Offshore contractors need a remotely operated underwater vehicle with two manipulator arms, to do a diver's heavy work on wellheads and pipelines too deep for divers. One arm works valves and tools. The other holds the vehicle to the structure. The pilot sits on the ship and must see both hands at work and the way astern, find the site in dark water, and find a lost vehicle at the surface.

Each vehicle is built to order for one customer, about ten a year, by a small machine shop. It has no moulds or dies of its own for this work, and two fitters assemble each vehicle.

The customer's tether is 21 mm thick and brings 3,000 V at 800 Hz, 15 A, and an optical fibre. It enters through the lifting point, where the ship's latch closes under a round head of 76 mm on a 56 mm neck. Waves at launch can double the lifting load. The vehicle stands on deck at 30 °C and works in seawater at 4 °C.

If power or signal is lost, the arms must hold their loads and the thrust must stop.

| Need | Target or limit |
|---|---|
| Working depth | 3,000 m |
| Length, width, height, arms not counted | at most 2.4 x 1.35 x 1.4 m |
| Mass in air | at most 1,400 kg |
| Thrust ahead, sideways, up | 450, 200, 200 kgf |
| Further tools, weighed in water | 60 kg |
| Load hung from the structure at lifting | 1,000 kg |
| Working arm | 68 kg at full reach, at least 1.3 m from shoulder to grip |
| Holding arm | 136 kg at full reach, at least 0.45 m from shoulder to grip |
| Working hand | grips 19 mm tool handles, opens 80 mm |
| Holding hand | takes members up to 150 mm |

The designer's answer:

Two numbers rule most of this vehicle. At 3,000 m the sea presses with 1,025 x 9.81 x 3,000 = 30.2 MPa. At launch the lifting point carries the vehicle at its mass limit, the hung load and the waves: (1,400 + 1,000) x 9.81 x 2 = 47 kN.

**A frame that floats, with metal in the lift path**

I first consider aluminium throughout. Every 100 kg of it weighs 62 kg in water, which takes 104 litres of foam at 0.43 g/cm3 to carry. Polypropylene floats by itself and doesn't corrode, so the panels are 25 mm polypropylene, routed. Threads in plastic are weak, so M8 screws run into steel barrel nuts in the panels' edges.

Plastic creeps, so it stays out of the main lift path. Two 15 mm aluminium keel plates, an aft frame and two beams carry the load up to a stainless crosshead, 120 wide and 50 deep, that spans 350 mm. At its 50 mm bore the bending stress is 47,000/2 x 175 / (70 x 50²/6) = 141 MPa, against a yield of 205. Where the floor and deck meet these frames, wide washers over 11 mm holes leave 1.5 mm of play. Cooling from the shop's 20 °C to the seabed's 4 °C moves the plastic about 1 mm against the metal at the outermost screws, and the pressure about 2 mm more, so these holes and washers must grow before release.

Three syntactic foam modules lie on top, above the heavy equipment, which keeps the vehicle upright. Six 12.2 kg lead weights trim it, aft and more to port, against the large arm.

**Thrust**

Four horizontal thrusters would each need 450 / (4 x cos 35°) = 137 kgf. Power rises with thrust to the 1.5, so in the same duct they'd draw 20 kW on their shafts, where eight draw 14 kW. I take eight, each set 35° off the centreline. At 45° they would give 453 kgf ahead, with nothing to spare; at 35° they give 8 x 80 x cos 35° = 524.

Each motor drives its 250 mm propeller directly with 14 N m at 1,550 rpm, or 2.3 kW. An ideal ducted propeller of this size needs about 1.5 kW for 80 kgf, so the figure is plausible but needs a tank test.

Three more thrusters stand in wells through the foam. The two side ones lean 18°, so that their downward wash leaves through the side windows, mostly clear of the lower bow thrusters. That costs 5% of their lift. Their motors hang below the ducts, as above them they would stand out of the top. To lift, they must draw from the side away from the motor, so these three have a duct of their own, with its mouth on top.

Flat out, the thrusters take 11 x 500 V x 6 A = 33 kW, the pump 8 kW and the 24 V converters 1.5 kW. The tether brings 45 kVA. The 2.5 kW left over will go in losses, so full thrust and full pump power can't be counted on together.

**Oil where it can be, air where it must be**

A dry motor would need a rotating seal that holds 300 bar, and the sea would push its 20 mm shaft in with 9.5 kN. I fill the motors with oil instead, and a compensator keeps it a little above the sea's pressure. A plain lip seal is then enough.

The transformer tank, 320 mm across with a 15 mm wall, would reach 338 MPa if it held air. It is filled with oil too, as are the junction boxes and valve packs. The lamps hold air behind 12 mm sapphire windows, and the converters, multiplexers and computers need it too. These sit in two pods of 200 mm, whose wall is stressed to 2 x 30.2 x 100² / (100² - 81²) = 176 MPa at the seal seats, against 240 for 6061-T6.

**One cylinder for six joints**

At full reach the large arm's grip is 1.50 m from its shoulder. The load needs 68 x 9.81 x 1.50 = 1,000 N m and the arm itself about 350. An electric joint with a motor like the thrusters' would need a reduction of about 100, and a brake, at every pivot. A hydraulic cylinder fits between the cheeks of the link, and lock valves hold it when the supply fails.

One cylinder serves both swings, both shoulders, the elbow and the wrist: bore 45, rod 20, 207 bar, on a 55 mm crank. It pushes with 32.9 kN, or 31 after the seals, so it gives 1,700 N m at best. At the ends of its 95 mm stroke the lever falls to 27 mm and the torque to 835. The elbow works there at full reach, and needs about 790.

The pins decide the steel. The tail pin bends under 16.45 kN x 30.5 mm = 502 N m, which is 645 MPa in its 19.94 mm. That is three times what 316 bears, so pins, rods and the gripper's drive links are 17-4PH, bought aged to H1025 and machined as it comes. Its yield is 1,000 MPa, but the pins' fatigue life in seawater must be worked out before release.

The forearm rolls on a helical piston: 71 kN on a 48 mm lead, at 65% efficiency, gives 350 N m. The load with the wrist bent 60° needs about 300. The wrist's hoses pass through its hollow shaft.

The hand must turn without end to work valves, so hoses can't follow it. Its shaft is also the jaw cylinder, fed through ring galleries between PTFE cap seals. Under a seal groove its hoop stress is 20.7 x (52.5² + 45²) / (52.5² - 45²) = 135 MPa, within the 205 that 316 bears. The room behind the shaft drains to the compensated reservoir; shut, it would let the sea push the shaft in with 85 kN.

The working hand has parallel jaws with a groove for the 19 mm handle. Each closes with 12.5 kN x 24.1 / 70 = 4.3 kN. The holding hand has hooked fingers that mesh.

**Building ten a year**

Nothing here justifies a mould. Panels are routed, housings turned, links milled from billet and anodised. The 110 propellers a year are printed in nylon powder, as twisted blades in two hands are slow to mill. One milled box serves as junction box and as valve pack cover. Motors, pump, valves, foam, cameras, sonars, beacon and flasher are bought. A pan and tilt platform under the bow carries two cameras and two lamps; four more lamps sit at the top of the bow, and a third camera looks astern.

Most leads run under the deck, clear of the ducts. The arms' hoses bow out in a service loop over each base, which gives them length for the furthest pose.

The fitters build and test thrusters, arms and pods on the bench. Then come floor and lift frame, arms and lower thrusters, pods, tank and hydraulics, the deck with what hangs from it, bulkheads and foam, and last the side plates, end panels and docking ring. In service, a pod comes out through the side window once its leads and two straps are off and the thruster leads and oil hoses that cross in front of it are untied; it must first be lifted over the sill.

**Against the brief**

- Depth: the pods' walls hold on paper; pods, lamps and oil-filled units are to be tested in a pressure chamber.
- Deck at 30 °C: the converters' heat in the closed pods has still to be worked out.
- Size: met, 2,150 x 1,184 x 1,266 mm over anodes and lifting head, of 2,400 x 1,350 x 1,400. The large arm doesn't fold into that box; parked, it stands ahead of the bow or hangs below the frame.
- Mass: met, 1,200 kg of 1,400.
- Thrust ahead: 524 kgf by calculation, to be tested.
- Thrust sideways: to be tested. Half the thrusters run in reverse, and each must give 44 of its 80 kgf.
- Thrust up: to be tested, and my main doubt. The three uprights lift in reverse, and need 69 kgf each. That is 86% of forward, which the other thrusters' duct can't be trusted to give, as it would draw through its thin edge. With the mouth on top they give 232 kgf only if the struts and motors in their wash cost nothing, so their lift must be measured in the tank before release. Thrust down is the weaker for it.
- Further tools: met if the vehicle just floats with its lead on, which trimming in a tank must show. Taking off the lead then frees 67 kg in water, if the tools go near where it lay.
- Latch: met, with a head of 76 mm on a 56 mm neck.
- Hung load: the crosshead and the keel plates hold it by calculation; to be tested in a proof lift. Over its upper window each plate bends with 23,500 x 145 x 215 / 360 / (15 x 75² / 6) = 145 MPa. Under the lifting point each plate has a 20 mm hole for a sling's shackle, and the floor an opening round it. Either hole can take the whole load in waves, 1,000 x 9.81 x 2 = 19.6 kN: a 16 mm pin presses on the 15 mm plate with 82 MPa, and the 20 mm of plate below the hole shears at 33 MPa, against a yield of 240. The crew fit the shackles from below while the vehicle stands on blocks.
- Working arm: its reach is met, 1.50 m of 1.3. The lift there isn't shown: the elbow's 835 N m are only 6% over the need, before the pins' friction. Missed at the bottom of the shoulder's travel with the hand held well out, where 870 N m faces about 980. Missed too with the forearm folded back under the upper arm and the hand stretched aft: there the elbow's cylinder pulls, and its 700 N m face about 800. The pilot draws the load in first. A 50 mm bore would push 50² / 45² = 1.23 times as hard and pull harder still, about a tenth over both needs before friction, but its thicker barrel leaves the hoses no room between the cheeks. Before release the buyer must say whether the arm has to lift 68 kg in these poses too. If it does, or if friction proves to take the elbow's 6%, another way for the hoses past the thicker barrel has to be worked out.
- Holding arm: met over its whole travel. Level, at 0.52 m of 0.45, it needs about 760 N m and has 1,480; at the bottom of its travel, about 690 and 870.
- Hands: met; they open 97 and about 200 mm, for 80 and 150.
- Lost power or signal: lock valves shut and the thruster nodes stop. Creep under load is to be tested.
- Sight and search: sonars and lamps cover the site ahead. The view astern is missed in the dark: a lamp must join the stern camera. The flasher is missed too, hidden under the top plate, and must rise through it. Whether the bow cameras, which turn together, see both hands at once depends on their field of view, still to be worked out.

Some other weak spots stay open. The arms can meet the frame and each other, and the port arm may swing only once lowered; that is left to the pilot. Before release the valve boards must stop them by encoders, which the port arm lacks. On deck an arm could crush someone, so no vehicle is released until the ship's supply has an isolator. Before anyone comes within reach, the pilot rests both arms on the ship's deck or a stand, as a leaking hose would let a raised one drop, and the crew lock the isolator off. At its outboard stop the large arm clears the side plate by an estimated 3 mm, so a stop tube must shorten that stroke. The PTFE seals must stretch about 5% to go on, which needs a trial.

Not in the model below are the larger bore for the working arm, the larger holes and washers in floor and deck, the stern lamp, the raised flasher, the port arm's encoders with the stops they serve, and the stop tube for the large arm's swing.

design.py (build123d, millimetres) builds the pieces and their assembly, and ends with product, the parts list, where each made piece names the folder of its shop programs. Part 1 of 5:

FILE: design.py
"""Work-class electric ROV: open polypropylene frame, foam on top, eleven ducted thrusters, two hydraulic arms, a camera platform.

Vehicle frame: x aft from the bow, y to starboard, z up from the lower edge of the side plates.
Flat panels lie in their own XY, round pieces stand on their own Z, arm links run along their own X with their pins along Y.
"""

from collections import defaultdict, namedtuple
from contextlib import contextmanager
from functools import cache
from math import acos, atan2, copysign, cos, degrees, hypot, pi, radians, sin, tan

from build123d import *


# ======================================================================== features that many pieces share

EAST, WEST, NORTH, SOUTH, UP, DOWN = (1, 0, 0), (-1, 0, 0), (0, 1, 0), (0, -1, 0), (0, 0, 1), (0, 0, -1)
STANDING = (Align.CENTER, Align.CENTER, Align.MIN)
SIDES = (-1, 1)  # port, starboard
PITCH = {3: 0.5, 4: 0.7, 5: 0.8, 6: 1, 8: 1.25, 10: 1.5, 12: 1.75, 16: 2}
CLEARANCE = {3: 3.4, 4: 4.5, 5: 5.5, 6: 6.6, 8: 9, 10: 11, 12: 13.5}
HEAD = {3: 5.5, 4: 7, 5: 8.5, 6: 10, 8: 13, 10: 16, 12: 18}
COUNTERBORE = {4: 8, 5: 10, 6: 11, 8: 15, 10: 18, 12: 20}
WASHER, WIDE_WASHER = {6: (12, 1.6), 8: (16, 1.6), 10: (20, 2)}, (24, 2)  # diameter and thickness of the captive washers that bear on plastics
CORD, GROOVE_WIDTH, GROOVE_STEP = 3, 4.15, 5  # O-rings: a gland 2.5 deep squeezes the cord by 17%; those that hold the hydraulic oil are of 90 Shore
RING_FIT, GROUND_FIT, DOWEL_FIT = 0.02, 0.01, 0.02  # the interference of a bearing ring on a turned and on a ground seat, and of a dowel in its hole
PRESS, PLAY = 0.04, 0.06  # of bushes and hubs in their seats, and of pins and spigots; bushes close up as they go in, and are reamed again at the bench
CENTRE_HOLE = 4  # deep, at 60 degrees
HOSE_PORT, SIGNAL_PORT, GALLERY_PORT, POWER_PORT = (10, 1), (12, 1.5), (14, 1.5), (20, 1.5)  # thread, pitch

Section = namedtuple("Section", "outside inside")


def polar(r, angle, about=(0, 0)):
    return about[0] + r * cos(radians(angle)), about[1] + r * sin(radians(angle))


def circle_of(r, count, first=0):
    return [polar(r, first + k * 360 / count) for k in range(count)]


def corners_of(x, y):
    return [(-x, -y), (x, -y), (x, y), (-x, y)]


def both_sides(spots):
    return [(x, side * y) for side in SIDES for x, y in spots]


def on_z(z, spots):
    return [(x, y, z) for x, y in spots]


def on_y(y, spots):
    return [(x, y, z) for x, z in spots]


def on_x(x, spots):
    return [(x, y, z) for y, z in spots]


def facing(point, way):
    return Plane(point, z_dir=way).location


def face_through(bends):
    """The face whose edge runs straight from bend to bend; a bend is (start, middle of its arc or None, end)."""
    edges = []
    for (start, middle, end), (following, _, _) in zip(bends, bends[1:] + bends[:1]):
        if (end - start).length > 1e-6:
            edges.append(Edge.make_three_point_arc(start, middle, end) if middle is not None else Edge.make_line(start, end))
        if (following - end).length > 1e-6:
            edges.append(Edge.make_line(end, following))
    return Face(Wire(edges))


def bend_at(before, corner, after):
    """A corner (x, y, size): a positive size is a radius, a negative one a chamfer."""
    at, size = Vector(*corner[:2]), corner[2] if len(corner) > 2 else 0
    if not size:
        return at, None, at
    back, on = (Vector(*before[:2]) - at).normalized(), (Vector(*after[:2]) - at).normalized()
    if size < 0:
        return at - back * size, None, at - on * size
    half = acos(back.dot(on)) / 2
    return at + back * (size / tan(half)), at + (back + on).normalized() * (size / sin(half) - size), at + on * (size / tan(half))


def outline(*corners):
    return face_through([bend_at(corners[k - 1], corner, corners[(k + 1) % len(corners)]) for k, corner in enumerate(corners)])


def window(x0, y0, x1, y1, r=0):
    return outline((x0, y0, r), (x1, y0, r), (x1, y1, r), (x0, y1, r))


def wrap(*circles):
    """The outline drawn taut, anticlockwise, round circles (x, y, r); r = 0 is a corner, a negative r a hollow."""
    normals = [atan2(b[1] - a[1], b[0] - a[0]) - acos((a[2] - b[2]) / hypot(b[0] - a[0], b[1] - a[1])) for a, b in zip(circles, circles[1:] + circles[:1])]
    bends = []
    for k, (x, y, r) in enumerate(circles):
        first, last = normals[k - 1], normals[k]
        sweep = (last - first) % (2 * pi) - (2 * pi if r < 0 else 0)
        bends.append(tuple(Vector(x + r * cos(a), y + r * sin(a)) for a in (first, first + sweep / 2, last)))
    return face_through(bends)


def slot(a, b, width):
    return wrap((*a, width / 2), (*b, width / 2))


def across(sketch, y0, y1, mode=Mode.ADD):
    """Extrudes a sketch that is drawn in (x, z) from y0 to y1."""
    extrude(Plane.XZ.offset(-y0) * sketch, amount=y1 - y0, dir=NORTH, mode=mode)


def upward(sketch, z0, z1, mode=Mode.ADD):
    extrude(Pos(0, 0, z0) * sketch, amount=z1 - z0, dir=UP, mode=mode)


def along(sketch, x0, x1, mode=Mode.ADD):
    """Extrudes a sketch that is drawn in (y, z) from x0 to x1."""
    extrude(Plane.YZ.offset(x0) * sketch, amount=x1 - x0, dir=EAST, mode=mode)


def stepped(start, outside, inside=(), corners=None, edge=0.5):
    """The half section of a round piece from steps (diameter, up to z). Free edges get a chamfer, grooves stay sharp; corners names others by (diameter, z)."""
    chains = []
    for steps, sign in ((outside, 1), (inside or [(0, outside[-1][1])], -1)):
        chain, z0 = [], start
        for k, (d, z1) in enumerate(steps):
            for z, others in ((z0, steps[:k]), (z1, steps[k + 1:])):
                free = d and z1 - z0 > 2 * edge and all(sign * (d - other) > 2.4 * edge for other, _ in others)
                chain.append((d / 2, z, (corners or {}).get((d, z), -edge if free else 0)))
            z0 = z1
        chains.append(chain)
    return Section(*chains)


def grooved(d, z, inside=False):
    """The two steps of a seat of diameter d that end with an O-ring groove whose middle is at z."""
    return [(d, z - GROOVE_WIDTH / 2), (round(d) + (GROOVE_STEP if inside else -GROOVE_STEP), z + GROOVE_WIDTH / 2)]


def turn(section, mode=Mode.ADD):
    revolve(Plane.XZ * outline(*section.outside, *section.inside[::-1]), Axis.Z, mode=mode)


def holes(d, depth, way, mouths):
    with Locations(*[facing(mouth, way) for mouth in mouths]):
        Cylinder(d / 2, depth, align=STANDING, mode=Mode.SUBTRACT)


def bosses(d, height, way, feet):
    with Locations(*[facing(foot, way) for foot in feet]):
        Cylinder(d / 2, height, align=STANDING)


def centre_hole(z, way):
    with Locations(facing((0, 0, z), way)):
        Cone(CENTRE_HOLE * tan(pi / 6), 0, CENTRE_HOLE, align=STANDING, mode=Mode.SUBTRACT)


def screw_holes(size, depth, way, mouths, sunk=0):
    holes(CLEARANCE[size], depth, way, mouths)
    if sunk:
        holes(COUNTERBORE[size], sunk, way, mouths)


def washer_holes(size, depth, way, mouths, sunk, wide=False):
    """Under a wide washer the screw has 1.5 of play each way, so that the plastic can grow on the metal."""
    holes(size + 3 if wide else CLEARANCE[size], depth, way, mouths)
    holes(WIDE_WASHER[0] + 4 if wide else WASHER[size][0] + 1, sunk, way, mouths)


def countersunk_holes(size, depth, way, mouths):
    screw_holes(size, depth, way, mouths)
    with Locations(*[facing(mouth, way) for mouth in mouths]):
        Cone(1.12 * size, 0, 1.12 * size, align=STANDING, mode=Mode.SUBTRACT)


def tapped(size, depth, way, mouths, drilled=None):
    """A thread, coarse or (size, pitch), with its core hole three pitches deeper or as deep as drilled says."""
    d, pitch = size if isinstance(size, tuple) else (size, PITCH[size])
    holes(d - pitch, drilled or depth + 3 * pitch, way, mouths)
    holes(d, depth, way, mouths)


# ======================================================================== frame

PLATE, HALF_WIDTH, HEIGHT, BOW_X, STERN_X = 25, 555, 1190, 10, 2110  # HALF_WIDTH: to the inner faces of the side plates
EDGE_ROUND = 6
FLOOR_Z, DECK_Z, SHELF_Z, TOP_Z = 10, 755, 940, HEIGHT - PLATE
FLOOR_TOP, DECK_TOP = FLOOR_Z + PLATE, DECK_Z + PLATE
BOW_BULKHEAD_X, MID_BULKHEAD_X, AFT_BULKHEAD_X, BULKHEAD_TOP = 150, 1015, 1380, 1130
SUNK, DEEP_SUNK = 10, 12  # counterbores in the panels, for M6 and M8, and for M10
BARREL_NUT_D, BARREL_HOLE_D, BARREL_NUT_IN, EDGE_HOLE_DEPTH = 16, 16.25, 28, 44
SILL_Z, LINTEL_Z, STEP_Z = 95, 745, 178
ARCH_X, ARCH_HALF, ARCH_TOP = 715, 155, 1130

SIDE_OUTLINE = [(BOW_X, HEIGHT, 8), (BOW_X, 885, 60), (105, 770, 50), (250, 765, 45), (368, 235, 35), (325, 190, 35), (325, 0, 15), (STERN_X, 0, 20), (STERN_X, 1145, 70), (1390, 1145, 200), (1090, HEIGHT, 200)]
SIDE_WINDOW = [(400, LINTEL_Z, 35), (ARCH_X - ARCH_HALF, LINTEL_Z, 12), (ARCH_X - ARCH_HALF + 15, 960, 600), (ARCH_X - 62, ARCH_TOP, 80), (ARCH_X + 62, ARCH_TOP, 80), (ARCH_X + ARCH_HALF - 15, 960, 600),
               (ARCH_X + ARCH_HALF, LINTEL_Z, 12), (1105, LINTEL_Z, 40), (1190, 778, 170), (1275, LINTEL_Z, 40), (1975, LINTEL_Z, 110), (1975, 190, 100), (1790, SILL_Z, 250), (1435, SILL_Z, 45), (1410, STEP_Z, 15),
               (1160, STEP_Z, 12), (1160, SILL_Z, 12), (945, SILL_Z, 12), (945, STEP_Z, 25), (880, STEP_Z, 40), (800, SILL_Z, 110), (530, SILL_Z, 110)]
BAND_Z0, BAND_Z1, BAND_R = 868, 1070, 35
BAND_WINDOWS = [(170, 485, 445, 160), (1075, 1350, 1320, 1040), (1450, 2000, 2000, 1420)]  # x of the corners: below fore, below aft, above aft, above fore

DECK_SCREW_X = [305, 415, 525, 915, 1010, 1090, 1370, 1490, 1610, 1730, 1850, 1970, 2060]
FLOOR_SCREW_X = [690, 780, 875, 1150, 1245, 1335, 1610, 1700, 1790, 1880, 1970, 2060]
TOP_SCREW_X = [90, 140]
BOW_SCREW_Z, BULKHEAD_SCREW_Z = [820, 1120], [900, 985]
FASCIA_Z0, FASCIA_SCREW_Y, FASCIA_END_Z = 1135, [-260, 0, 260], 1152
STERN_BAR_Z, STERN_SCREW_Z = (975, 1075), [1000, 1050]
SHELF_X, SHELF_HALF, SHELF_SCREW_Y = 20, 290, [-255, 30, 255]
ANODE_SIZE, ANODE_Z, ANODE_PITCH, ANODE_SUNK = (150, 48, 12), 55, 36, 8

# Lift frame: two beams, two keel plates and the aft frame take the load from the crosshead to the floor
BEAM_WIDTH, BEAM_HEIGHT, FORE_BEAM_X, AFT_BEAM_X = 70, 50, 465, 690
BEAM_TOP = FLOOR_TOP + BEAM_HEIGHT
METAL_PLATE, KEEL_IN, AFT_FRAME_X = 15, 175, 1420
KEEL_Y, AFT_FRAME_MID = KEEL_IN + METAL_PLATE / 2, AFT_FRAME_X + METAL_PLATE / 2
FLOOR_FRONT_X, FLOOR_PRONG_X, FLOOR_PRONG_Y = 760, 620, 462
SLING_Z, SLING_HOLE_D, SLING_OPENING = 65, 20, (40, 140, 270)  # a shackle's hole in each keel plate; the floor's opening round it: half its length, and from y to y
LIFT_X, LIFT_TOP, CROSSHEAD_WIDTH, CROSSHEAD_HEIGHT = 1105, 1188, 120, 50
NECK_X0, NECK_X1 = LIFT_X - CROSSHEAD_WIDTH / 2, LIFT_X + CROSSHEAD_WIDTH / 2
CROSSHEAD_SCREW_X, RING_SCREWS, RING_D, RING_HEIGHT, RING_SUNK = [-38, 0, 38], corners_of(38, 140), 380, 32, 12
KEEL_BEAM_X = [x + dx for x in (FORE_BEAM_X, AFT_BEAM_X) for dx in (-18, 18)]
KEEL_FLOOR_X, KEEL_DECK_X, KEEL_AFT_Z = [820, 1000, 1170, 1330], [930, 990, 1230, 1330], [120, 400, 680]
AFT_FRAME_SCREW_Y = [-490, -300, -100, 100, 300, 490]
FRAME_THREAD = 24
FOOT_X, FOOT_Y, FOOT_R, FOOT_END_X, FOOT_SCREW_Y = 310, 440, 110, 600, 88
BEAM_FLOOR_Y = 490

# Thrusters: centre of the duct, the way to the motor, the way from the pylon's foot, pylon, hand of the propeller
VECTOR_ANGLE, LEAN_ANGLE, THRUSTER_Y, VERTICAL_Y, VERTICAL_Z, WELL_D = 35, 18, 385, 392, 1080, 316
SHORT_PYLON, MIDDLE_PYLON, LONG_PYLON = 170, 245, 300  # from the thruster's axis to the panel or beam
PYLON_FOOT, PYLON_FOOT_SCREWS = (80, 100, 15), corners_of(22, 38)  # spreads the thrust's 240 N m over a plastic panel
AFT_THRUSTER_X, UPPER_BOW_THRUSTER_X, LOWER_BOW_THRUSTER_X = 1978, 520, 800
AFT_WELL_X = AFT_BULKHEAD_X + PLATE + LONG_PYLON
PYLON_AT = 132.5  # from the duct's centre
Clamp = namedtuple("Clamp", "bore wall thick neck foot screw thread pitch pinch")
PYLON = Clamp(bore=115, wall=10, thick=25, neck=36, foot=70, screw=10, thread=24, pitch=44, pinch=8)
Thruster = namedtuple("Thruster", "name plane pylon hand")


def thruster_at(name, centre, to_motor, from_foot, pylon, hand):
    return Thruster(name, Plane(centre, x_dir=Vector(from_foot).cross(Vector(to_motor)), z_dir=to_motor), pylon, hand)


def thrusters_of(side):
    name, (ahead, aside) = "port" if side < 0 else "starboard", polar(1, VECTOR_ANGLE)
    outward, inward, y = (-ahead, side * aside, 0), (-ahead, -side * aside, 0), side * THRUSTER_Y
    return [thruster_at(f"{name} lower aft thruster", (AFT_THRUSTER_X, y, FLOOR_TOP + MIDDLE_PYLON), outward, UP, MIDDLE_PYLON, side),
            thruster_at(f"{name} lower bow thruster", (LOWER_BOW_THRUSTER_X, y, BEAM_TOP + MIDDLE_PYLON), inward, UP, MIDDLE_PYLON, -side),
            thruster_at(f"{name} upper aft thruster", (AFT_THRUSTER_X, y, DECK_Z - SHORT_PYLON), outward, DOWN, SHORT_PYLON, -side),
            thruster_at(f"{name} upper bow thruster", (UPPER_BOW_THRUSTER_X, y, DECK_Z - SHORT_PYLON), inward, DOWN, SHORT_PYLON, side),
            thruster_at(f"{name} vertical thruster", (ARCH_X, side * VERTICAL_Y, VERTICAL_Z), (0, side * sin(radians(LEAN_ANGLE)), -cos(radians(LEAN_ANGLE))), WEST, LONG_PYLON, side)]


LOWER_AFT, LOWER_BOW, UPPER_AFT, UPPER_BOW, SIDE_VERTICAL = zip(*map(thrusters_of, SIDES))
AFT_VERTICAL = thruster_at("aft vertical thruster", (AFT_WELL_X, 0, VERTICAL_Z), DOWN, EAST, LONG_PYLON, 1)
THRUSTERS = [*LOWER_AFT, *LOWER_BOW, *UPPER_AFT, *UPPER_BOW, *SIDE_VERTICAL, AFT_VERTICAL]


def foot_screws(plane, clamp, height):
    """Where the screws enter the foot of a clamp whose ring lies on that plane."""
    return [plane.from_local_coords((side * clamp.pitch / 2, -height, 0)) for side in SIDES]


def pylon_screws(thrusters):
    return [point for thruster in thrusters for point in foot_screws(thruster.plane.offset(PYLON_AT), PYLON, thruster.pylon)]


def foot_plate_screws(thrusters):
    return [thruster.plane.offset(PYLON_AT).from_local_coords((x, -thruster.pylon, z)) for thruster in thrusters for x, z in PYLON_FOOT_SCREWS]


def in_plan(points):
    return [(point.X, point.Y) for point in points]


# Equipment in the frame
SWING_X, ARM_Y, BASE_BOLT_Y = 368, 405, 25
BASE_BOLTS = both_sides([(x, ARM_Y + dy) for x in (FORE_BEAM_X, AFT_BEAM_X - 15) for dy in (-BASE_BOLT_Y, BASE_BOLT_Y)])
RESERVOIR_Y, HYDRAULIC_FEET = 88, [(x - FORE_BEAM_X, y) for x in (FORE_BEAM_X, AFT_BEAM_X) for y in (-40, 40)]
PUMP_PLANE = Plane((1530, -220, FLOOR_TOP), x_dir=NORTH, z_dir=UP)  # far aft, against the arms' weight
TANK_X, TANK_FEET = 1195, circle_of(100, 4, 45)
POD_X, POD_Z, POD_CLAMP_Z, POD_CLAMP_HEIGHT = 1240, 60, [170, 380], 135
POD_Y = KEEL_IN + METAL_PLATE + POD_CLAMP_HEIGHT
POD_CLAMP = Clamp(bore=200, wall=14, thick=25, neck=270, foot=130, screw=10, thread=24, pitch=90, pinch=8)
BOX_LENGTH, BOX_WIDTH, BOX_DEPTH, BOX_WALL, BOX_FLOOR = 240, 130, 80, 18, 12
BOX_FEET = [(x, z) for x in (-80, 80) for z in (20, 52)]
JUNCTION_PLANES = [Plane((1130, side * 310, DECK_Z - BOX_WIDTH / 2), x_dir=(-side, 0, 0), z_dir=(0, side, 0)) for side in SIDES]
VALVE_PLANES = [Plane((995, side * 545, FLOOR_TOP + BOX_WIDTH / 2), x_dir=(-side, 0, 0), z_dir=(0, -side, 0)) for side in SIDES]
COMPENSATOR_DROP = SHORT_PYLON - PYLON_FOOT[2]
COMPENSATOR_PLANES = [Plane((770, y, DECK_Z - COMPENSATOR_DROP), x_dir=SOUTH, z_dir=EAST) for y in (-140, 0, 140)]
BALLAST_SPOTS, BALLAST_SIZE, BALLAST_PITCH = both_sides([(2058, 110), (2058, 340)]) + [(1974, -100), (1974, -315)], (80, 210, 65), 120  # the lead lies aft and to port, against the large arm
LAMP_CLAMP, LAMP_HEIGHT = Clamp(bore=70, wall=6, thick=20, neck=42, foot=42, screw=6, thread=16, pitch=28, pinch=5), 57
BOW_LAMP_PLANES = [Plane((72, side * y, TOP_Z - LAMP_HEIGHT), x_dir=(sin(radians(side * splay)), cos(radians(splay)), 0), z_dir=(-cos(radians(splay)), sin(radians(side * splay)), 0))
                   for side in SIDES for y, splay in ((355, -10), (465, 15))]
STERN_CAMERA_PLANE = Plane((2020, 0, DECK_Z - LAMP_HEIGHT), x_dir=SOUTH, z_dir=EAST)
PAN_X, PAN_SCREWS = 130, circle_of(22, 4, 45)
SONAR, BEACON, FLASHER = ((80, 175), 85), ((78, -125), 70), ((72, -196), 30)  # place, diameter
SONAR_HEAD_X, SONAR_HEAD_SCREWS = 20, [(45, -28), (45, 28)]
INSTRUMENT_SCREWS = [(SONAR[0][0], SONAR[0][1] + dy) for dy in (-25, 25)] + [(BEACON[0][0], BEACON[0][1] + dy) for dy in (-20, 20)] + [FLASHER[0]] + SONAR_HEAD_SCREWS
FOAM_TOP, FOAM_STEP_X, FOAM_END_X, FOAM_ROUND, FOAM_SEAT_Z = 1205, 780, 2070, 45, 1152
STRIP_Y, STRIP_WIDTH, STRIP_THICK, STRIP_SUNK = 280, 130, 12, 8
FOAM_BOLTS = both_sides([(x, STRIP_Y) for x in (250, 940, 1300, 1480, 1780)])
BOW_STRIP, AFT_STRIP = ((30, 540), [210, 350, 490]), ((885, 1850), [975, 1200, 1440, 1810])  # from and to, screws
CABLE_HOLES, SONAR_LEADS = both_sides([(205, 410)]), [SONAR[0], (SONAR_HEAD_SCREWS[0][0], 0)]


def box_screws(planes):
    return [plane.from_local_coords((x, BOX_WIDTH / 2, z)) for plane in planes for x, z in BOX_FEET]


def side_joints(places, swap=False):
    """Barrel-nut joints (point on the edge, way in) along both edges that meet the side plates."""
    joints = [((place, side * HALF_WIDTH), (0, -side)) for side in SIDES for place in places]
    return [(point[::-1], way[::-1]) for point, way in joints] if swap else joints


DECK_JOINTS, FLOOR_JOINTS = side_joints(DECK_SCREW_X), side_joints(FLOOR_SCREW_X)
TOP_JOINTS, TOP_FASCIA_JOINTS = side_joints(TOP_SCREW_X), [((BOW_X, y), (1, 0)) for y in FASCIA_SCREW_Y]
BOW_JOINTS, BULKHEAD_JOINTS = side_joints(BOW_SCREW_Z, swap=True), side_joints(BULKHEAD_SCREW_Z, swap=True)
SHELF_JOINTS = [((BOW_BULKHEAD_X, y), (-1, 0)) for y in SHELF_SCREW_Y]
SIDE_JOINTS = [((BOW_X, FASCIA_END_Z), (1, 0))] + [((STERN_X, z), (-1, 0)) for z in STERN_SCREW_Z]
SIDE_SCREWS = ([(x, z + PLATE / 2) for places, z in ((DECK_SCREW_X, DECK_Z), (FLOOR_SCREW_X, FLOOR_Z), (TOP_SCREW_X, TOP_Z)) for x in places]
               + [(x + PLATE / 2, z) for x, places in ((BOW_BULKHEAD_X, BOW_SCREW_Z), (MID_BULKHEAD_X, BULKHEAD_SCREW_Z), (AFT_BULKHEAD_X, BULKHEAD_SCREW_Z)) for z in places])
ANODE_SCREWS = [(FORE_BEAM_X + side * ANODE_PITCH / 2, ANODE_Z) for side in SIDES]
FLOOR_M6 = in_plan(box_screws(VALVE_PLANES))
FLOOR_M8 = both_sides([(x, KEEL_Y) for x in KEEL_FLOOR_X] + [(AFT_BEAM_X + dx, BEAM_FLOOR_Y) for dx in (-18, 18)]) + [(AFT_FRAME_MID, y) for y in AFT_FRAME_SCREW_Y]
TANK_SCREWS = [(TANK_X + x, y) for x, y in TANK_FEET]
PUMP_SCREWS = in_plan(PUMP_PLANE.from_local_coords(spot) for spot in HYDRAULIC_FEET)
BALLAST_SCREWS = [(x, y + side * BALLAST_PITCH / 2) for x, y in BALLAST_SPOTS for side in SIDES]
DECK_M6 = in_plan(box_screws(JUNCTION_PLANES) + foot_screws(STERN_CAMERA_PLANE, LAMP_CLAMP, LAMP_HEIGHT)) + [(PAN_X + x, y) for x, y in PAN_SCREWS]
DECK_M8 = both_sides([(x, KEEL_Y) for x in KEEL_DECK_X]) + [(AFT_FRAME_MID, y) for y in AFT_FRAME_SCREW_Y]
DECK_M10 = in_plan(point for plane in COMPENSATOR_PLANES for point in foot_screws(plane, PYLON, COMPENSATOR_DROP))
BOW_LAMP_SCREWS = in_plan(point for plane in BOW_LAMP_PLANES for point in foot_screws(plane, LAMP_CLAMP, LAMP_HEIGHT))


def barrel_nut_at(joint):
    (x, y), (dx, dy) = joint
    return x + BARREL_NUT_IN * dx, y + BARREL_NUT_IN * dy


def joint_holes(joints):
    holes(BARREL_HOLE_D, PLATE, UP, on_z(0, map(barrel_nut_at, joints)))
    for way in sorted({way for _, way in joints}):
        holes(CLEARANCE[8], EDGE_HOLE_DEPTH, (*way, 0), on_z(PLATE / 2, [point for point, other in joints if other == way]))


def panel_screws(size, spots, from_top=True, wide=False):
    washer_holes(size, PLATE, DOWN if from_top else UP, on_z(PLATE * from_top, spots), DEEP_SUNK if size == 10 else SUNK, wide)


@cache
def make_port_side_plate():
    with BuildPart() as plate:
        upward(outline(*SIDE_OUTLINE), 0, PLATE)
        upward(outline(*SIDE_WINDOW), 0, PLATE, Mode.SUBTRACT)
        for a, b, c, d in BAND_WINDOWS:
            upward(outline((a, BAND_Z0, BAND_R), (b, BAND_Z0, BAND_R), (c, BAND_Z1, BAND_R), (d, BAND_Z1, BAND_R)), 0, PLATE, Mode.SUBTRACT)
        fillet(plate.faces().sort_by(Axis.Z)[-1].edges(), EDGE_ROUND)
        panel_screws(8, SIDE_SCREWS)
        screw_holes(8, PLATE, UP, on_z(0, ANODE_SCREWS))
        joint_holes(SIDE_JOINTS)
    return plate.part


def make_starboard_side_plate():
    with BuildPart() as plate:
        add(make_port_side_plate())
        mirror(about=Plane.XY, mode=Mode.REPLACE)
    return plate.part


def make_floor():
    port_edge = [(FLOOR_FRONT_X, -FLOOR_PRONG_Y, 20), (FLOOR_PRONG_X, -FLOOR_PRONG_Y, 20), (FLOOR_PRONG_X, -HALF_WIDTH, 0), (STERN_X - 10, -HALF_WIDTH, 0)]
    with BuildPart() as floor:
        upward(outline(*port_edge, *[(x, -y, r) for x, y, r in port_edge[::-1]]), 0, PLATE)
        for opening in (window(1620, -250, 1915, 250, 60), window(1540, 320, 1780, 480, 40), window(1540, -480, 1780, -320, 40), window(820, -130, 1000, 130, 40)):
            upward(opening, 0, PLATE, Mode.SUBTRACT)  # the thrusters' wash passes here
        half, y0, y1 = SLING_OPENING
        for side in SIDES:
            upward(window(LIFT_X - half, side * y0, LIFT_X + half, side * y1, 20), 0, PLATE, Mode.SUBTRACT)  # for the shackles of a hung load
        panel_screws(6, FLOOR_M6, from_top=False)
        panel_screws(8, FLOOR_M8, from_top=False, wide=True)
        panel_screws(8, in_plan(foot_plate_screws(LOWER_AFT)), from_top=False)
        panel_screws(10, TANK_SCREWS + PUMP_SCREWS + BALLAST_SCREWS, from_top=False)
        joint_holes(FLOOR_JOINTS)
    return floor.part


def make_deck():
    """Carries the foam; its tongue under the bow is the seat of the sonars and beacons."""
    notch_x0, notch_x1, notch_y = ARCH_X - WELL_D / 2, ARCH_X + WELL_D / 2, 325
    port_edge = [(BOW_X, -SHELF_HALF + 30, 50), (BOW_BULKHEAD_X, -SHELF_HALF - 10, 30), (BOW_BULKHEAD_X, -HALF_WIDTH, 0), (notch_x0, -HALF_WIDTH, 0), (notch_x0, -notch_y, 150),
                 (notch_x1, -notch_y, 150), (notch_x1, -HALF_WIDTH, 0), (STERN_X - 10, -HALF_WIDTH, 0)]
    with BuildPart() as deck:
        upward(outline(*port_edge, *[(x, -y, r) for x, y, r in port_edge[::-1]]), 0, PLATE)
        upward(window(NECK_X0 - 20, -KEEL_Y - 15, NECK_X1 + 20, KEEL_Y + 15, 12), 0, PLATE, Mode.SUBTRACT)
        holes(WELL_D, PLATE, UP, [(AFT_WELL_X, 0, 0)])
        holes(40, PLATE, UP, on_z(0, CABLE_HOLES))
        holes(14, PLATE, UP, on_z(0, SONAR_LEADS))
        for size, spots in ((6, DECK_M6), (8, in_plan(foot_plate_screws(UPPER_AFT + UPPER_BOW))), (10, DECK_M10)):
            panel_screws(size, spots)
        panel_screws(8, DECK_M8, wide=True)
        screw_holes(6, PLATE, UP, on_z(0, INSTRUMENT_SCREWS))
        screw_holes(12, PLATE, UP, on_z(0, FOAM_BOLTS))
        joint_holes(DECK_JOINTS)
    return deck.part


def make_top_plate():
    with BuildPart() as plate:
        upward(window(BOW_X, -HALF_WIDTH, BOW_BULKHEAD_X + PLATE, HALF_WIDTH), 0, PLATE)
        panel_screws(6, BOW_LAMP_SCREWS)
        joint_holes(TOP_JOINTS + TOP_FASCIA_JOINTS)
    return plate.part


def make_shelf():
    with BuildPart() as shelf:
        upward(outline((SHELF_X, -SHELF_HALF, 30), (BOW_BULKHEAD_X, -SHELF_HALF), (BOW_BULKHEAD_X, SHELF_HALF), (SHELF_X, SHELF_HALF, 30)), 0, PLATE)
        for spot, d in (SONAR, BEACON, FLASHER):
            holes(d + 1, PLATE, UP, on_z(0, [spot]))
        joint_holes(SHELF_JOINTS)
    return shelf.part


def make_bow_bulkhead():
    grid = [(side * y, z) for side in SIDES for y in range(310, 500, 45) for z in range(825, 1000, 45)]
    with BuildPart() as bulkhead:
        upward(window(-HALF_WIDTH, DECK_TOP, HALF_WIDTH, TOP_Z), 0, PLATE)
        for side in SIDES:
            upward(window(side * 320, 1035, side * 495, 1140, 25), 0, PLATE, Mode.SUBTRACT)  # for the lamps' leads
        holes(5, PLATE, UP, on_z(0, grid))  # to fix further instruments
        panel_screws(8, [(y, SHELF_Z + PLATE / 2) for y in SHELF_SCREW_Y])
        joint_holes(BOW_JOINTS)
    return bulkhead.part


def bulkhead_with_pylons(thrusters, from_top):
    with BuildPart() as bulkhead:
        upward(window(-HALF_WIDTH, DECK_TOP, HALF_WIDTH, BULKHEAD_TOP), 0, PLATE)
        panel_screws(8, [(point.Y, point.Z) for point in foot_plate_screws(thrusters)], from_top)
        joint_holes(BULKHEAD_JOINTS)
    return bulkhead.part


def make_mid_bulkhead():
    return bulkhead_with_pylons(SIDE_VERTICAL, from_top=True)


def make_aft_bulkhead():
    return bulkhead_with_pylons([AFT_VERTICAL], from_top=False)


def make_fascia():
    with BuildPart() as fascia:
        upward(window(-HALF_WIDTH - PLATE, FASCIA_Z0, HALF_WIDTH + PLATE, HEIGHT, 6), 0, PLATE)
        panel_screws(8, [(y, TOP_Z + PLATE / 2) for y in FASCIA_SCREW_Y] + [(side * (HALF_WIDTH + PLATE / 2), FASCIA_END_Z) for side in SIDES], from_top=False)
    return fascia.part


def make_stern_bar():
    with BuildPart() as bar:
        upward(window(-HALF_WIDTH - PLATE, STERN_BAR_Z[0], HALF_WIDTH + PLATE, STERN_BAR_Z[1], 10), 0, PLATE)
        panel_screws(8, [(side * (HALF_WIDTH + PLATE / 2), z) for side in SIDES for z in STERN_SCREW_Z])
    return bar.part


def make_foot():
    reach, beam = FOOT_END_X - FOOT_X, FORE_BEAM_X - FOOT_X
    with BuildPart() as foot:
        upward(wrap((0, 0, FOOT_R), (reach - 20, 20 - FOOT_R, 20), (reach - 20, FOOT_R - 20, 20)), 0, PLATE)
        upward(slot((beam, -60), (beam, 60), 26), 0, PLATE, Mode.SUBTRACT)  # clears the arm's bolts
        panel_screws(8, [(beam, side * FOOT_SCREW_Y) for side in SIDES], from_top=False, wide=True)
    return foot.part


def strip_screws(strip):
    return [(x, side * 42) for x in strip[1] for side in SIDES]


def rubbing_strip(strip):
    with BuildPart() as part:
        upward(window(strip[0][0], -STRIP_WIDTH / 2, strip[0][1], STRIP_WIDTH / 2, 12), 0, STRIP_THICK)
        washer_holes(6, STRIP_THICK, DOWN, on_z(STRIP_THICK, strip_screws(strip)), STRIP_SUNK)
    return part.part


def make_bow_strip():
    return rubbing_strip(BOW_STRIP)


def make_aft_strip():
    return rubbing_strip(AFT_STRIP)


def beam_holes(x):
    """The through holes of the beam at x, by screw size."""
    found = {8: both_sides([(at, KEEL_Y) for at in KEEL_BEAM_X]), 12: BASE_BOLTS,
             10: [(FORE_BEAM_X + dx, RESERVOIR_Y + dy) for dx, dy in HYDRAULIC_FEET] + in_plan(pylon_screws(LOWER_BOW))}
    return {size: [(at - x, y) for at, y in spots if abs(at - x) < BEAM_WIDTH / 2] for size, spots in found.items()}


def beam_at(x, tapped_below, tapped_ends=()):
    with BuildPart() as beam:
        Box(BEAM_WIDTH, 2 * HALF_WIDTH, BEAM_HEIGHT, align=STANDING)
        for size, spots in beam_holes(x).items():
            screw_holes(size, BEAM_HEIGHT, UP, on_z(0, spots))
        holes(25, BEAM_HEIGHT, UP, [(0, y, 0) for y in (-240, 0, 240)])
        tapped(8, FRAME_THREAD, UP, on_z(0, tapped_below))
        for side in SIDES if tapped_ends else ():
            tapped(8, FRAME_THREAD, (0, -side, 0), on_y(side * HALF_WIDTH, tapped_ends))
    return beam.part


def make_fore_beam():
    return beam_at(FORE_BEAM_X, both_sides([(0, FOOT_Y + side * FOOT_SCREW_Y) for side in SIDES]), [(x - FORE_BEAM_X, z - FLOOR_TOP) for x, z in ANODE_SCREWS])


def make_aft_beam():
    return beam_at(AFT_BEAM_X, [(x - AFT_BEAM_X, y) for x, y in FLOOR_M8 if x < FLOOR_FRONT_X])


def make_keel_plate():
    nose_x, middle = FORE_BEAM_X - BEAM_WIDTH / 2, METAL_PLATE / 2
    with BuildPart() as keel:
        upward(outline((nose_x, BEAM_TOP), (FLOOR_FRONT_X, BEAM_TOP, 10), (FLOOR_FRONT_X, FLOOR_TOP), (AFT_FRAME_X, FLOOR_TOP), (AFT_FRAME_X, DECK_Z), (NECK_X1, DECK_Z, 10), (NECK_X1, LIFT_TOP),
                       (NECK_X0, LIFT_TOP), (NECK_X0, DECK_Z, 10), (900, DECK_Z), (900, 290, 60), (nose_x, 125, 15)), 0, METAL_PLATE)
        for x, z, d in ((590, 135, 50), (680, 160, 70), (790, 175, 90), (LIFT_X, SLING_Z, SLING_HOLE_D)):
            holes(d, METAL_PLATE, UP, [(x, z, 0)])
        for opening in (window(960, 110, 1120, 440, 50), window(960, 510, 1320, 680, 60)):
            upward(opening, 0, METAL_PLATE, Mode.SUBTRACT)
        screw_holes(12, METAL_PLATE, UP, [(LIFT_X + x, LIFT_TOP - CROSSHEAD_HEIGHT / 2, 0) for x in CROSSHEAD_SCREW_X])
        screw_holes(10, METAL_PLATE, UP, [(POD_X + side * POD_CLAMP.pitch / 2, z, 0) for side in SIDES for z in POD_CLAMP_Z])
        tapped(8, FRAME_THREAD, NORTH, [(x, BEAM_TOP, middle) for x in KEEL_BEAM_X] + [(x, FLOOR_TOP, middle) for x in KEEL_FLOOR_X])
        tapped(8, FRAME_THREAD, SOUTH, [(x, DECK_Z, middle) for x in KEEL_DECK_X])
        tapped(8, FRAME_THREAD, WEST, [(AFT_FRAME_X, z, middle) for z in KEEL_AFT_Z])
    return keel.part


def make_aft_frame():
    middle = METAL_PLATE / 2
    with BuildPart() as frame:
        upward(window(-HALF_WIDTH + 3, FLOOR_TOP, HALF_WIDTH - 3, DECK_Z), 0, METAL_PLATE)
        upward(window(-130, 110, 130, 680, 70), 0, METAL_PLATE, Mode.SUBTRACT)
        for side in SIDES:
            upward(outline(*[(side * y, z, r) for y, z, r in ((225, 110, 30), (420, 110, 60), (490, 340, 300), (430, 540, 90), (225, 600, 30))]), 0, METAL_PLATE, Mode.SUBTRACT)
            upward(window(side * 240, 640, side * 390, 715, 30), 0, METAL_PLATE, Mode.SUBTRACT)
            for y in (445, 505):
                upward(slot((side * y, 585), (side * y, 690), 30), 0, METAL_PLATE, Mode.SUBTRACT)
        screw_holes(8, METAL_PLATE, UP, [(side * KEEL_Y, z, 0) for side in SIDES for z in KEEL_AFT_Z])
        tapped(8, FRAME_THREAD, NORTH, [(y, FLOOR_TOP, middle) for y in AFT_FRAME_SCREW_Y])
        tapped(8, FRAME_THREAD, SOUTH, [(y, DECK_Z, middle) for y in AFT_FRAME_SCREW_Y])
    return frame.part


NUT_50, NUT_60, LOCK_NUT_WIDTH = (50, 1.5), (60, 2), 11  # threads of the lock nuts KM10 and KM12, which thread locker holds once they are set
BULLET_TOP, TETHER_D = 78, 21
BULLET = stepped(-64, [(NUT_50[0], -49), (47.5, -46), (49.8, 0), (96, 14), (56, 44), (76, BULLET_TOP)], [(25, BULLET_TOP)], {(76, BULLET_TOP): 20, (25, BULLET_TOP): -2, (50, -64): -1.2})
DOCKING_RING = stepped(0, [(RING_D, RING_HEIGHT)], [(210, RING_HEIGHT)], {(RING_D, RING_HEIGHT): 22, (210, RING_HEIGHT): 22})


def make_crosshead():
    with BuildPart() as head:
        upward(window(-CROSSHEAD_WIDTH / 2, -KEEL_IN, CROSSHEAD_WIDTH / 2, KEEL_IN), -CROSSHEAD_HEIGHT, 0)
        holes(NUT_50[0], CROSSHEAD_HEIGHT, DOWN, [(0, 0, 0)])
        tapped(8, 17, DOWN, on_z(0, RING_SCREWS))
        for side in SIDES:
            tapped(12, FRAME_THREAD, (0, -side, 0), [(x, side * KEEL_IN, -CROSSHEAD_HEIGHT / 2) for x in CROSSHEAD_SCREW_X])
    return head.part


def turned(section):
    with BuildPart() as part:
        turn(section)
    return part.part


def make_lift_bullet():
    """The tether's strength member is potted in its bore."""
    return turned(BULLET)


def make_docking_ring():
    with BuildPart() as ring:
        turn(DOCKING_RING)
        washer_holes(8, RING_HEIGHT, DOWN, on_z(RING_HEIGHT, RING_SCREWS), RING_SUNK)
    return ring.part


# The three buoyancy modules are rigid syntactic foam of 0.43 g/cm3 in a painted skin, bought pressure-tested from a maker of buoyancy.
FOAM_DENSITY, FOAM_GAP, INSERT_DEPTH, TIE_ROD = 0.00043, 1.5, 18, 440
FOAM_SPANS = {"Bow": (BOW_BULKHEAD_X + PLATE, MID_BULKHEAD_X), "Middle": (MID_BULKHEAD_X, AFT_BULKHEAD_X + PLATE), "Aft": (AFT_BULKHEAD_X + PLATE, FOAM_END_X)}
STRIP_INSERTS = [(x, side * STRIP_Y + y, z) for strip, z in ((BOW_STRIP, HEIGHT), (AFT_STRIP, FOAM_TOP)) for side in SIDES for x, y in strip_screws(strip)]


@cache
def foam_skin():
    half = HALF_WIDTH - FOAM_GAP
    with BuildPart() as skin:
        upward(window(FOAM_STEP_X, -half, FOAM_END_X, half), DECK_TOP, FOAM_TOP)
        fillet(skin.edges().group_by(Axis.Z)[-1].sort_by(Axis.X)[1:] + skin.edges().filter_by(Axis.Z).group_by(Axis.X)[-1], FOAM_ROUND)
        upward(window(FOAM_SPANS["Bow"][0], -half, MID_BULKHEAD_X + 60, half), DECK_TOP, HEIGHT)
        for thruster in (*SIDE_VERTICAL, AFT_VERTICAL):
            with Locations(thruster.plane):
                Cylinder(WELL_D / 2, 900, mode=Mode.SUBTRACT)
            ring = thruster.plane.offset(PYLON_AT).origin
            for start, half_width, above in ((0, 48, 30), (LONG_PYLON - PYLON_FOOT[2] - 4, 58, 64)):  # room for the pylon, and for its foot
                x0, x1 = (ring.X - thruster.plane.y_dir.X * reach for reach in (start, LONG_PYLON + PLATE))
                upward(window(x0, ring.Y - half_width, x1, ring.Y + half_width), DECK_TOP, ring.Z + above, Mode.SUBTRACT)
        for x in (MID_BULKHEAD_X, AFT_BULKHEAD_X):
            upward(window(x - FOAM_GAP, -HALF_WIDTH, x + PLATE + FOAM_GAP, HALF_WIDTH), DECK_TOP, BULKHEAD_TOP + 2, Mode.SUBTRACT)
        upward(window(MID_BULKHEAD_X, -KEEL_Y - 25, NECK_X1 + 10, KEEL_Y + 25), DECK_TOP, FOAM_TOP, Mode.SUBTRACT)
        holes(RING_D + 10, FOAM_TOP - LIFT_TOP + 1, DOWN, [(LIFT_X, 0, FOAM_TOP)])
        for side in SIDES:
            upward(window(BOW_BULKHEAD_X, side * 350, 235, side * 470), DECK_TOP, 1140, Mode.SUBTRACT)  # the lamps' leads run down here
        holes(16, FOAM_TOP, DOWN, on_z(FOAM_TOP, FOAM_BOLTS))
        holes(42, FOAM_TOP - FOAM_SEAT_Z, DOWN, on_z(FOAM_TOP, FOAM_BOLTS))
        holes(6, INSERT_DEPTH, DOWN, STRIP_INSERTS)
    return skin.part


@cache
def make_foam_module(which):
    x0, x1 = FOAM_SPANS[which]
    with BuildPart() as module:
        add(foam_skin())
        upward(window(x0 + FOAM_GAP, -HALF_WIDTH, x1 - FOAM_GAP * (x1 < FOAM_END_X) + (x1 == FOAM_END_X), HALF_WIDTH), 0, 2 * FOAM_TOP, Mode.INTERSECT)
    return module.part


# ======================================================================== clamps

SLIT, EAR, FOOT_HEIGHT = 7, 16, 12  # EAR: half the width over both ears


def pinch_height(clamp):
    return clamp.bore / 2 + clamp.wall + COUNTERBORE[clamp.pinch] / 2


def ring_clamp(clamp, height):
    """A slit ring on a neck, with its foot toward -Y; one screw across the ears draws it shut."""
    r, neck, foot, root = clamp.bore / 2 + clamp.wall, clamp.neck / 2, clamp.foot / 2, 5
    top, low = pinch_height(clamp) + clamp.pinch + 1, -(((r + root) ** 2 - (neck + root) ** 2) ** 0.5)
    ear_y = ((r + root) ** 2 - (EAR + root) ** 2) ** 0.5
    shoulder = min(-height + 2 * clamp.screw + FOOT_HEIGHT, low - 2 * root)
    half = [(foot, -height, 0), (foot - 4, shoulder, 4), (neck + 20, shoulder + foot - neck + 20, -20)] if height > 1.5 * r + 40 else [(neck, -height, 0)]
    half += [(neck + root, low, -root), (0, 0, r), (EAR + root, ear_y, -root), (EAR, top, 0)]
    with BuildPart() as part:
        upward(wrap(*half, *[(-x, y, size) for x, y, size in half[::-1]]), -clamp.thick / 2, clamp.thick / 2)
        holes(clamp.bore, clamp.thick, UP, [(0, 0, -clamp.thick / 2)])
        upward(window(-SLIT / 2, 0, SLIT / 2, top), -clamp.thick, clamp.thick, Mode.SUBTRACT)
        screw_holes(clamp.pinch, EAR, WEST, [(EAR, pinch_height(clamp), 0)])
        holes(clamp.pinch, EAR, EAST, [(-EAR, pinch_height(clamp), 0)])
        tapped(clamp.screw, clamp.thread, NORTH, [(side * clamp.pitch / 2, -height, 0) for side in SIDES])
    return part.part


def make_short_pylon():
    return ring_clamp(PYLON, SHORT_PYLON - PYLON_FOOT[2])


def make_middle_pylon():
    return ring_clamp(PYLON, MIDDLE_PYLON - PYLON_FOOT[2])


def make_long_pylon():
    return ring_clamp(PYLON, LONG_PYLON - PYLON_FOOT[2])


def make_beam_pylon():
    return ring_clamp(PYLON, MIDDLE_PYLON)


def make_pylon_foot():
    with BuildPart() as foot:
        Box(*PYLON_FOOT, align=STANDING)
        countersunk_holes(PYLON.screw, PYLON_FOOT[2], UP, [(side * PYLON.pitch / 2, 0, 0) for side in SIDES])
        holes(8, PYLON_FOOT[2], UP, on_z(0, PYLON_FOOT_SCREWS))
    return foot.part


POD_SPLIT, STRAP_EAR, STRAP_SCREW_X = 1, 21, 125  # with its two straps off, a pod comes out through the side window


def make_pod_saddle():
    flank = [(POD_CLAMP.foot / 2, -POD_CLAMP_HEIGHT, 0), (POD_CLAMP.neck / 2 - 20, -35, 20), (POD_CLAMP.neck / 2, -POD_SPLIT, 0)]
    with BuildPart() as saddle:
        upward(wrap(*flank, *[(-x, y, r) for x, y, r in flank[::-1]]), -POD_CLAMP.thick / 2, POD_CLAMP.thick / 2)
        holes(POD_CLAMP.bore, POD_CLAMP.thick, UP, [(0, 0, -POD_CLAMP.thick / 2)])
        tapped(POD_CLAMP.pinch, 18, SOUTH, [(side * STRAP_SCREW_X, -POD_SPLIT, 0) for side in SIDES])
        tapped(POD_CLAMP.screw, POD_CLAMP.thread, NORTH, [(side * POD_CLAMP.pitch / 2, -POD_CLAMP_HEIGHT, 0) for side in SIDES])
    return saddle.part


def make_pod_strap():
    r, root = POD_CLAMP.bore / 2 + POD_CLAMP.wall, 4
    flank = [(POD_CLAMP.neck / 2, POD_SPLIT, 0), (POD_CLAMP.neck / 2, STRAP_EAR, 0), (((r + root) ** 2 - (STRAP_EAR + root) ** 2) ** 0.5, STRAP_EAR + root, -root)]
    with BuildPart() as strap:
        upward(wrap(*flank, (0, 0, r), *[(-x, y, size) for x, y, size in flank[::-1]]), -POD_CLAMP.thick / 2, POD_CLAMP.thick / 2)
        holes(POD_CLAMP.bore, POD_CLAMP.thick, UP, [(0, 0, -POD_CLAMP.thick / 2)])
        screw_holes(POD_CLAMP.pinch, STRAP_EAR, SOUTH, [(side * STRAP_SCREW_X, STRAP_EAR, 0) for side in SIDES])
    return strap.part

def make_lamp_clamp():
    return ring_clamp(LAMP_CLAMP, LAMP_HEIGHT)


def make_wrist_clamp():
    return ring_clamp(WRIST_CLAMP, WRIST_CLAMP_HEIGHT)


# ======================================================================== thruster: Z from the duct's centre toward the motor

DUCT_D, THROAT_D, DUCT_HALF, STRUT_Z, STRUT_WIDTH, STRUT_ANGLES, STRUT_SCREW_Z = 296, 256, 50, 30, 13, (30, 150, 270), 36
MOTOR_D, STATOR_D, SPIGOT_D, SEAL_Z, NOSE_BEARING_Z, STATOR_Z, STATOR_LENGTH = PYLON.bore, 94, 60, 36, 48, 76, 90
ROTOR_D, ROTOR_SEAT_D, ROTOR_Z, ROTOR_LENGTH = 62, 24, 82, 76
CUP_SEAT_D, CARRIER_Z, TAIL_BEARING_Z, CUP_Z, HOUSING_END, CUP_FLANGE, CUP_END = 96, 176, 172, 186, 200, 8, 234
CUP_SEAL_Z, CUP_WALL = 193, 12
DUCT_SCREWS, CUP_SCREWS, STAGE_SCREWS = circle_of(43, 4, 45), circle_of(52.6, 6), circle_of(27, 3, 90)
LEAD_HOLE, OIL_PORT, SHIM = (0, -36), (0, 33), 0.5  # the shim is chosen to leave the shaft 0.05 of end play
EARTH_R, EARTH_ANGLE, LOCK_WASHER, LUG_THICK, LUG_REACH, LUG_HEIGHT = 36.5, 130, 0.4, 0.6, 7, 7  # the motor's earth point
STAGE_D, STAGE_HEIGHT, BOARD_THICK = 64, 18, 1.6
HUB_FRONT, HUB_BACK, PROP_SEAT_D, DRIVE_PIN_Z, DRIVE_PIN = 24, -22, 16, 16, (5, 36)
PROP_D, PROP_PITCH, BLADES, BLADE_EDGE = 250, 180, 3, 1.5
BLADE_ROWS = [(24, 42, 14), (50, 62, 11), (85, 88, 7), (110, 106, 4.5), (130, 118, 3.5)]  # radius, chord, thickness

DUCT = Section([(THROAT_D / 2 + 12, -DUCT_HALF, 3), (DUCT_D / 2, 15, 200), (DUCT_D / 2, DUCT_HALF, 8)], [(THROAT_D / 2 + 4, -DUCT_HALF, 3), (THROAT_D / 2, -22, 100), (THROAT_D / 2, DUCT_HALF, 10)])
UPRIGHT_DUCT = Section([(DUCT_D / 2, -DUCT_HALF, 8), (DUCT_D / 2, DUCT_HALF, 8)], [(THROAT_D / 2, -DUCT_HALF, 10), (THROAT_D / 2, DUCT_HALF, -1)])
MOTOR_HOUSING = stepped(SEAL_Z, [(SPIGOT_D, DUCT_HALF), (MOTOR_D, HOUSING_END)], [(35, SEAL_Z + 7), (30, NOSE_BEARING_Z), (42 - RING_FIT, 72), (84, STATOR_Z), (STATOR_D, CARRIER_Z), (CUP_SEAT_D, HOUSING_END)], {(CUP_SEAT_D, HOUSING_END): -1, (30, NOSE_BEARING_Z): 0})
BEARING_CARRIER = stepped(TAIL_BEARING_Z, [(44, CARRIER_Z), (CUP_SEAT_D - 0.04, CUP_Z)], [(32 - RING_FIT, TAIL_BEARING_Z + 9.05 + SHIM), (24, CUP_Z)])
END_CUP = stepped(CUP_Z, [*grooved(CUP_SEAT_D - 0.08, CUP_SEAL_Z), (CUP_SEAT_D - 0.08, HOUSING_END), (MOTOR_D, HOUSING_END + CUP_FLANGE), (94, CUP_END)], [(82, CUP_END - CUP_WALL), (POWER_PORT[0], CUP_END)], {(94, CUP_END): 5, (POWER_PORT[0], CUP_END - CUP_WALL): 0})
PROP_SHAFT = stepped(-40, [(12, -23), (9.4, -20), (PROP_SEAT_D, HUB_FRONT), (20 + GROUND_FIT, 72), (26, ROTOR_Z), (ROTOR_SEAT_D + PRESS, ROTOR_Z + ROTOR_LENGTH), (19, TAIL_BEARING_Z), (15 + GROUND_FIT, TAIL_BEARING_Z + 9)], corners={(12, -40): -1.2})


def make_motor_housing():
    with BuildPart() as housing:
        turn(MOTOR_HOUSING)
        tapped(5, 12, UP, on_z(DUCT_HALF, DUCT_SCREWS))
        tapped(4, 10, DOWN, on_z(HOUSING_END, CUP_SCREWS))
    return housing.part


def make_bearing_carrier():
    with BuildPart() as carrier:
        turn(BEARING_CARRIER)
        holes(3, CUP_Z - CARRIER_Z, DOWN, on_z(CUP_Z, STAGE_SCREWS + [polar(EARTH_R, EARTH_ANGLE)]))
        holes(9, CUP_Z - CARRIER_Z, DOWN, on_z(CUP_Z, [LEAD_HOLE]))
    return carrier.part


def make_end_cup():
    with BuildPart() as cup:
        turn(END_CUP)
        screw_holes(4, CUP_FLANGE, UP, on_z(HOUSING_END, CUP_SCREWS))
        holes(SIGNAL_PORT[0], CUP_WALL, DOWN, on_z(CUP_END, [OIL_PORT]))
    return cup.part


def make_propeller_shaft():
    with BuildPart() as shaft:
        turn(PROP_SHAFT)
        centre_hole(PROP_SHAFT.outside[0][1], UP)
        holes(DRIVE_PIN[0] - DOWEL_FIT, 2 * PROP_SEAT_D, EAST, [(-PROP_SEAT_D, 0, DRIVE_PIN_Z)])
    return shaft.part


def strut_ends(r):
    """Where the struts' screws lie at the radius r, each with its way outward."""
    return [((*polar(r, angle), STRUT_SCREW_Z), (*polar(1, angle), 0)) for angle in STRUT_ANGLES]


def nozzle(section):
    with BuildPart() as duct:
        turn(section)
        for mouth, way in strut_ends(DUCT_D / 2):
            countersunk_holes(5, 30, -Vector(way), [mouth])
    return duct.part


def make_duct():
    """A nozzle with a bell mouth and a thin trailing edge."""
    return nozzle(DUCT)


def make_upright_duct():
    """Its bell mouth is on top, away from the motor."""
    return nozzle(UPRIGHT_DUCT)


def make_duct_spider():
    """A hub on the motor's nose, with three struts whose ends fit the duct's throat."""
    hub, root = MOTOR_D / 2, 9
    fillet_x = ((hub + root) ** 2 - (STRUT_WIDTH / 2 + root) ** 2) ** 0.5
    strut = [(0, 0, hub), (fillet_x, -STRUT_WIDTH / 2 - root, -root), (DUCT_D / 2, -STRUT_WIDTH / 2, 0), (DUCT_D / 2, STRUT_WIDTH / 2, 0), (fillet_x, STRUT_WIDTH / 2 + root, -root)]
    with BuildPart() as spider:
        upward(wrap(*[(*polar(hypot(x, y), angle + degrees(atan2(y, x))), r) for angle in STRUT_ANGLES for x, y, r in strut]), STRUT_Z, DUCT_HALF)  # square-edged struts
        Cylinder(THROAT_D / 2 - 0.1, 2 * DUCT_HALF, mode=Mode.INTERSECT)
        holes(SPIGOT_D + 0.1, DUCT_HALF, UP, [(0, 0, SEAL_Z - 0.4)])
        holes(26, SEAL_Z - STRUT_Z, UP, [(0, 0, STRUT_Z)])
        screw_holes(5, DUCT_HALF - STRUT_Z, UP, on_z(STRUT_Z, DUCT_SCREWS))
        for mouth, way in strut_ends(THROAT_D / 2):
            tapped(5, 13, -Vector(way), [mouth])
    return spider.part


def blade_section(chord, thick):
    return face_through([(Vector(side * chord / 2, side * BLADE_EDGE / 2), Vector(0, side * thick / 2), Vector(-side * chord / 2, side * BLADE_EDGE / 2)) for side in SIDES])


def propeller(hand):
    sections = [Plane((r, 0, 0), x_dir=(0, 2 * pi * r, hand * PROP_PITCH), z_dir=EAST) * blade_section(chord, thick) for r, chord, thick in BLADE_ROWS]
    with BuildPart() as blade:
        loft(sections)
        Cylinder(PROP_D / 2, 2 * DUCT_HALF, mode=Mode.INTERSECT)
    with BuildPart() as prop:
        turn(stepped(HUB_BACK, [(72, HUB_FRONT)], corners={(72, HUB_BACK): 8}))
        with PolarLocations(0, BLADES):
            add(blade.part)
        holes(PROP_SEAT_D + 0.3, HUB_FRONT - HUB_BACK, UP, [(0, 0, HUB_BACK)])
        upward(window(-DRIVE_PIN[1] / 2 - 1, -DRIVE_PIN[0] / 2 - 0.15, DRIVE_PIN[1] / 2 + 1, DRIVE_PIN[0] / 2 + 0.15), DRIVE_PIN_Z - DRIVE_PIN[0], HUB_FRONT, Mode.SUBTRACT)
    return prop.part


def make_right_propeller():
    return propeller(1)


def make_left_propeller():
    return propeller(-1)


def make_node_board():
    """A processor on the RS-485 bus: sets a thruster's speed, or watches a pod for leaks."""
    with BuildPart() as board:
        Cylinder(STAGE_D / 2 + 1, BOARD_THICK, align=STANDING)
        holes(3.2, BOARD_THICK, UP, on_z(0, STAGE_SCREWS))
    return board.part


# ======================================================================== hydraulic cylinder: Z from the tail pin, pins along Y

CRANK, ANCHOR, CLOSED_ANGLE, JOINT_RANGE = 55, 275, 25, 120  # from a pivot to the rod's pin and to the tail's pin; the angle between them with the rod drawn in
BORE, ROD_D, BARREL_D, EYE_R, EYE_WIDTH, TAIL_WIDTH, CLOSED_LENGTH, STROKE = 45, 20, 58, 18, 24, 50, 226.3, 95.4
BORE_BOTTOM, GLAND_LENGTH, GLAND_HEAD, PISTON_LENGTH = 33, 40, 6, 24
GLAND_Z = BORE_BOTTOM + PISTON_LENGTH + STROKE
GLAND_THREAD, ROD_THREAD = (48, 1.5), (16, 1.5)
BARREL_PORT_Z, BARREL_FLAT, FITTING_STEM = (BORE_BOTTOM + 5.2, GLAND_Z - 4.5), 27.5, 5
SMALL_PIN_D, TAIL_PIN_D, BIG_PIN_D, SMALL_BUSH_D, TAIL_BUSH_D, BIG_BUSH_D = 16, 20, 25, 20, 24, 32
FORK_IN, FORK_OUT, LUG_HALF, LUG_SLOT, CAP_SUNK = 36, 50, 33, 13, 5  # half widths of the outer and the inner member of a pivot
GLAND_SEALS, PISTON_SEAL = (5.5, 26), 12
PISTON_FACE = BORE_BOTTOM + PISTON_LENGTH


def gland_seat(z):
    """The steps of a bore that take a gland whose nose is at z."""
    return [(BORE, z + 10), (GLAND_THREAD[0] + 0.5, z + 13), (GLAND_THREAD[0], z + GLAND_LENGTH - GLAND_HEAD)]


def piston_tail(z):
    """The steps of a rod's end, up to the shoulder at z that a piston is screwed against."""
    return [(ROD_THREAD[0], z - 3), (ROD_THREAD[0] - 2.3, z)]


BARREL = stepped(-EYE_R, [(BARREL_D, GLAND_Z + GLAND_LENGTH - GLAND_HEAD)], [(0, BORE_BOTTOM), *gland_seat(GLAND_Z)], {(BARREL_D, -EYE_R): 0})
GLAND = stepped(0, [*grooved(BORE - PLAY, GLAND_SEALS[0]), (BORE - PLAY, 14), (GLAND_THREAD[0], 31), (45.5, GLAND_LENGTH - GLAND_HEAD), (BARREL_D, GLAND_LENGTH)], [*grooved(ROD_D, GLAND_SEALS[1], inside=True), (ROD_D, GLAND_LENGTH)])
PISTON = stepped(0, [(34, 7), *grooved(BORE - PLAY, PISTON_SEAL), (BORE - PLAY, 17), (34, PISTON_LENGTH)], [(ROD_THREAD[0], PISTON_LENGTH)])
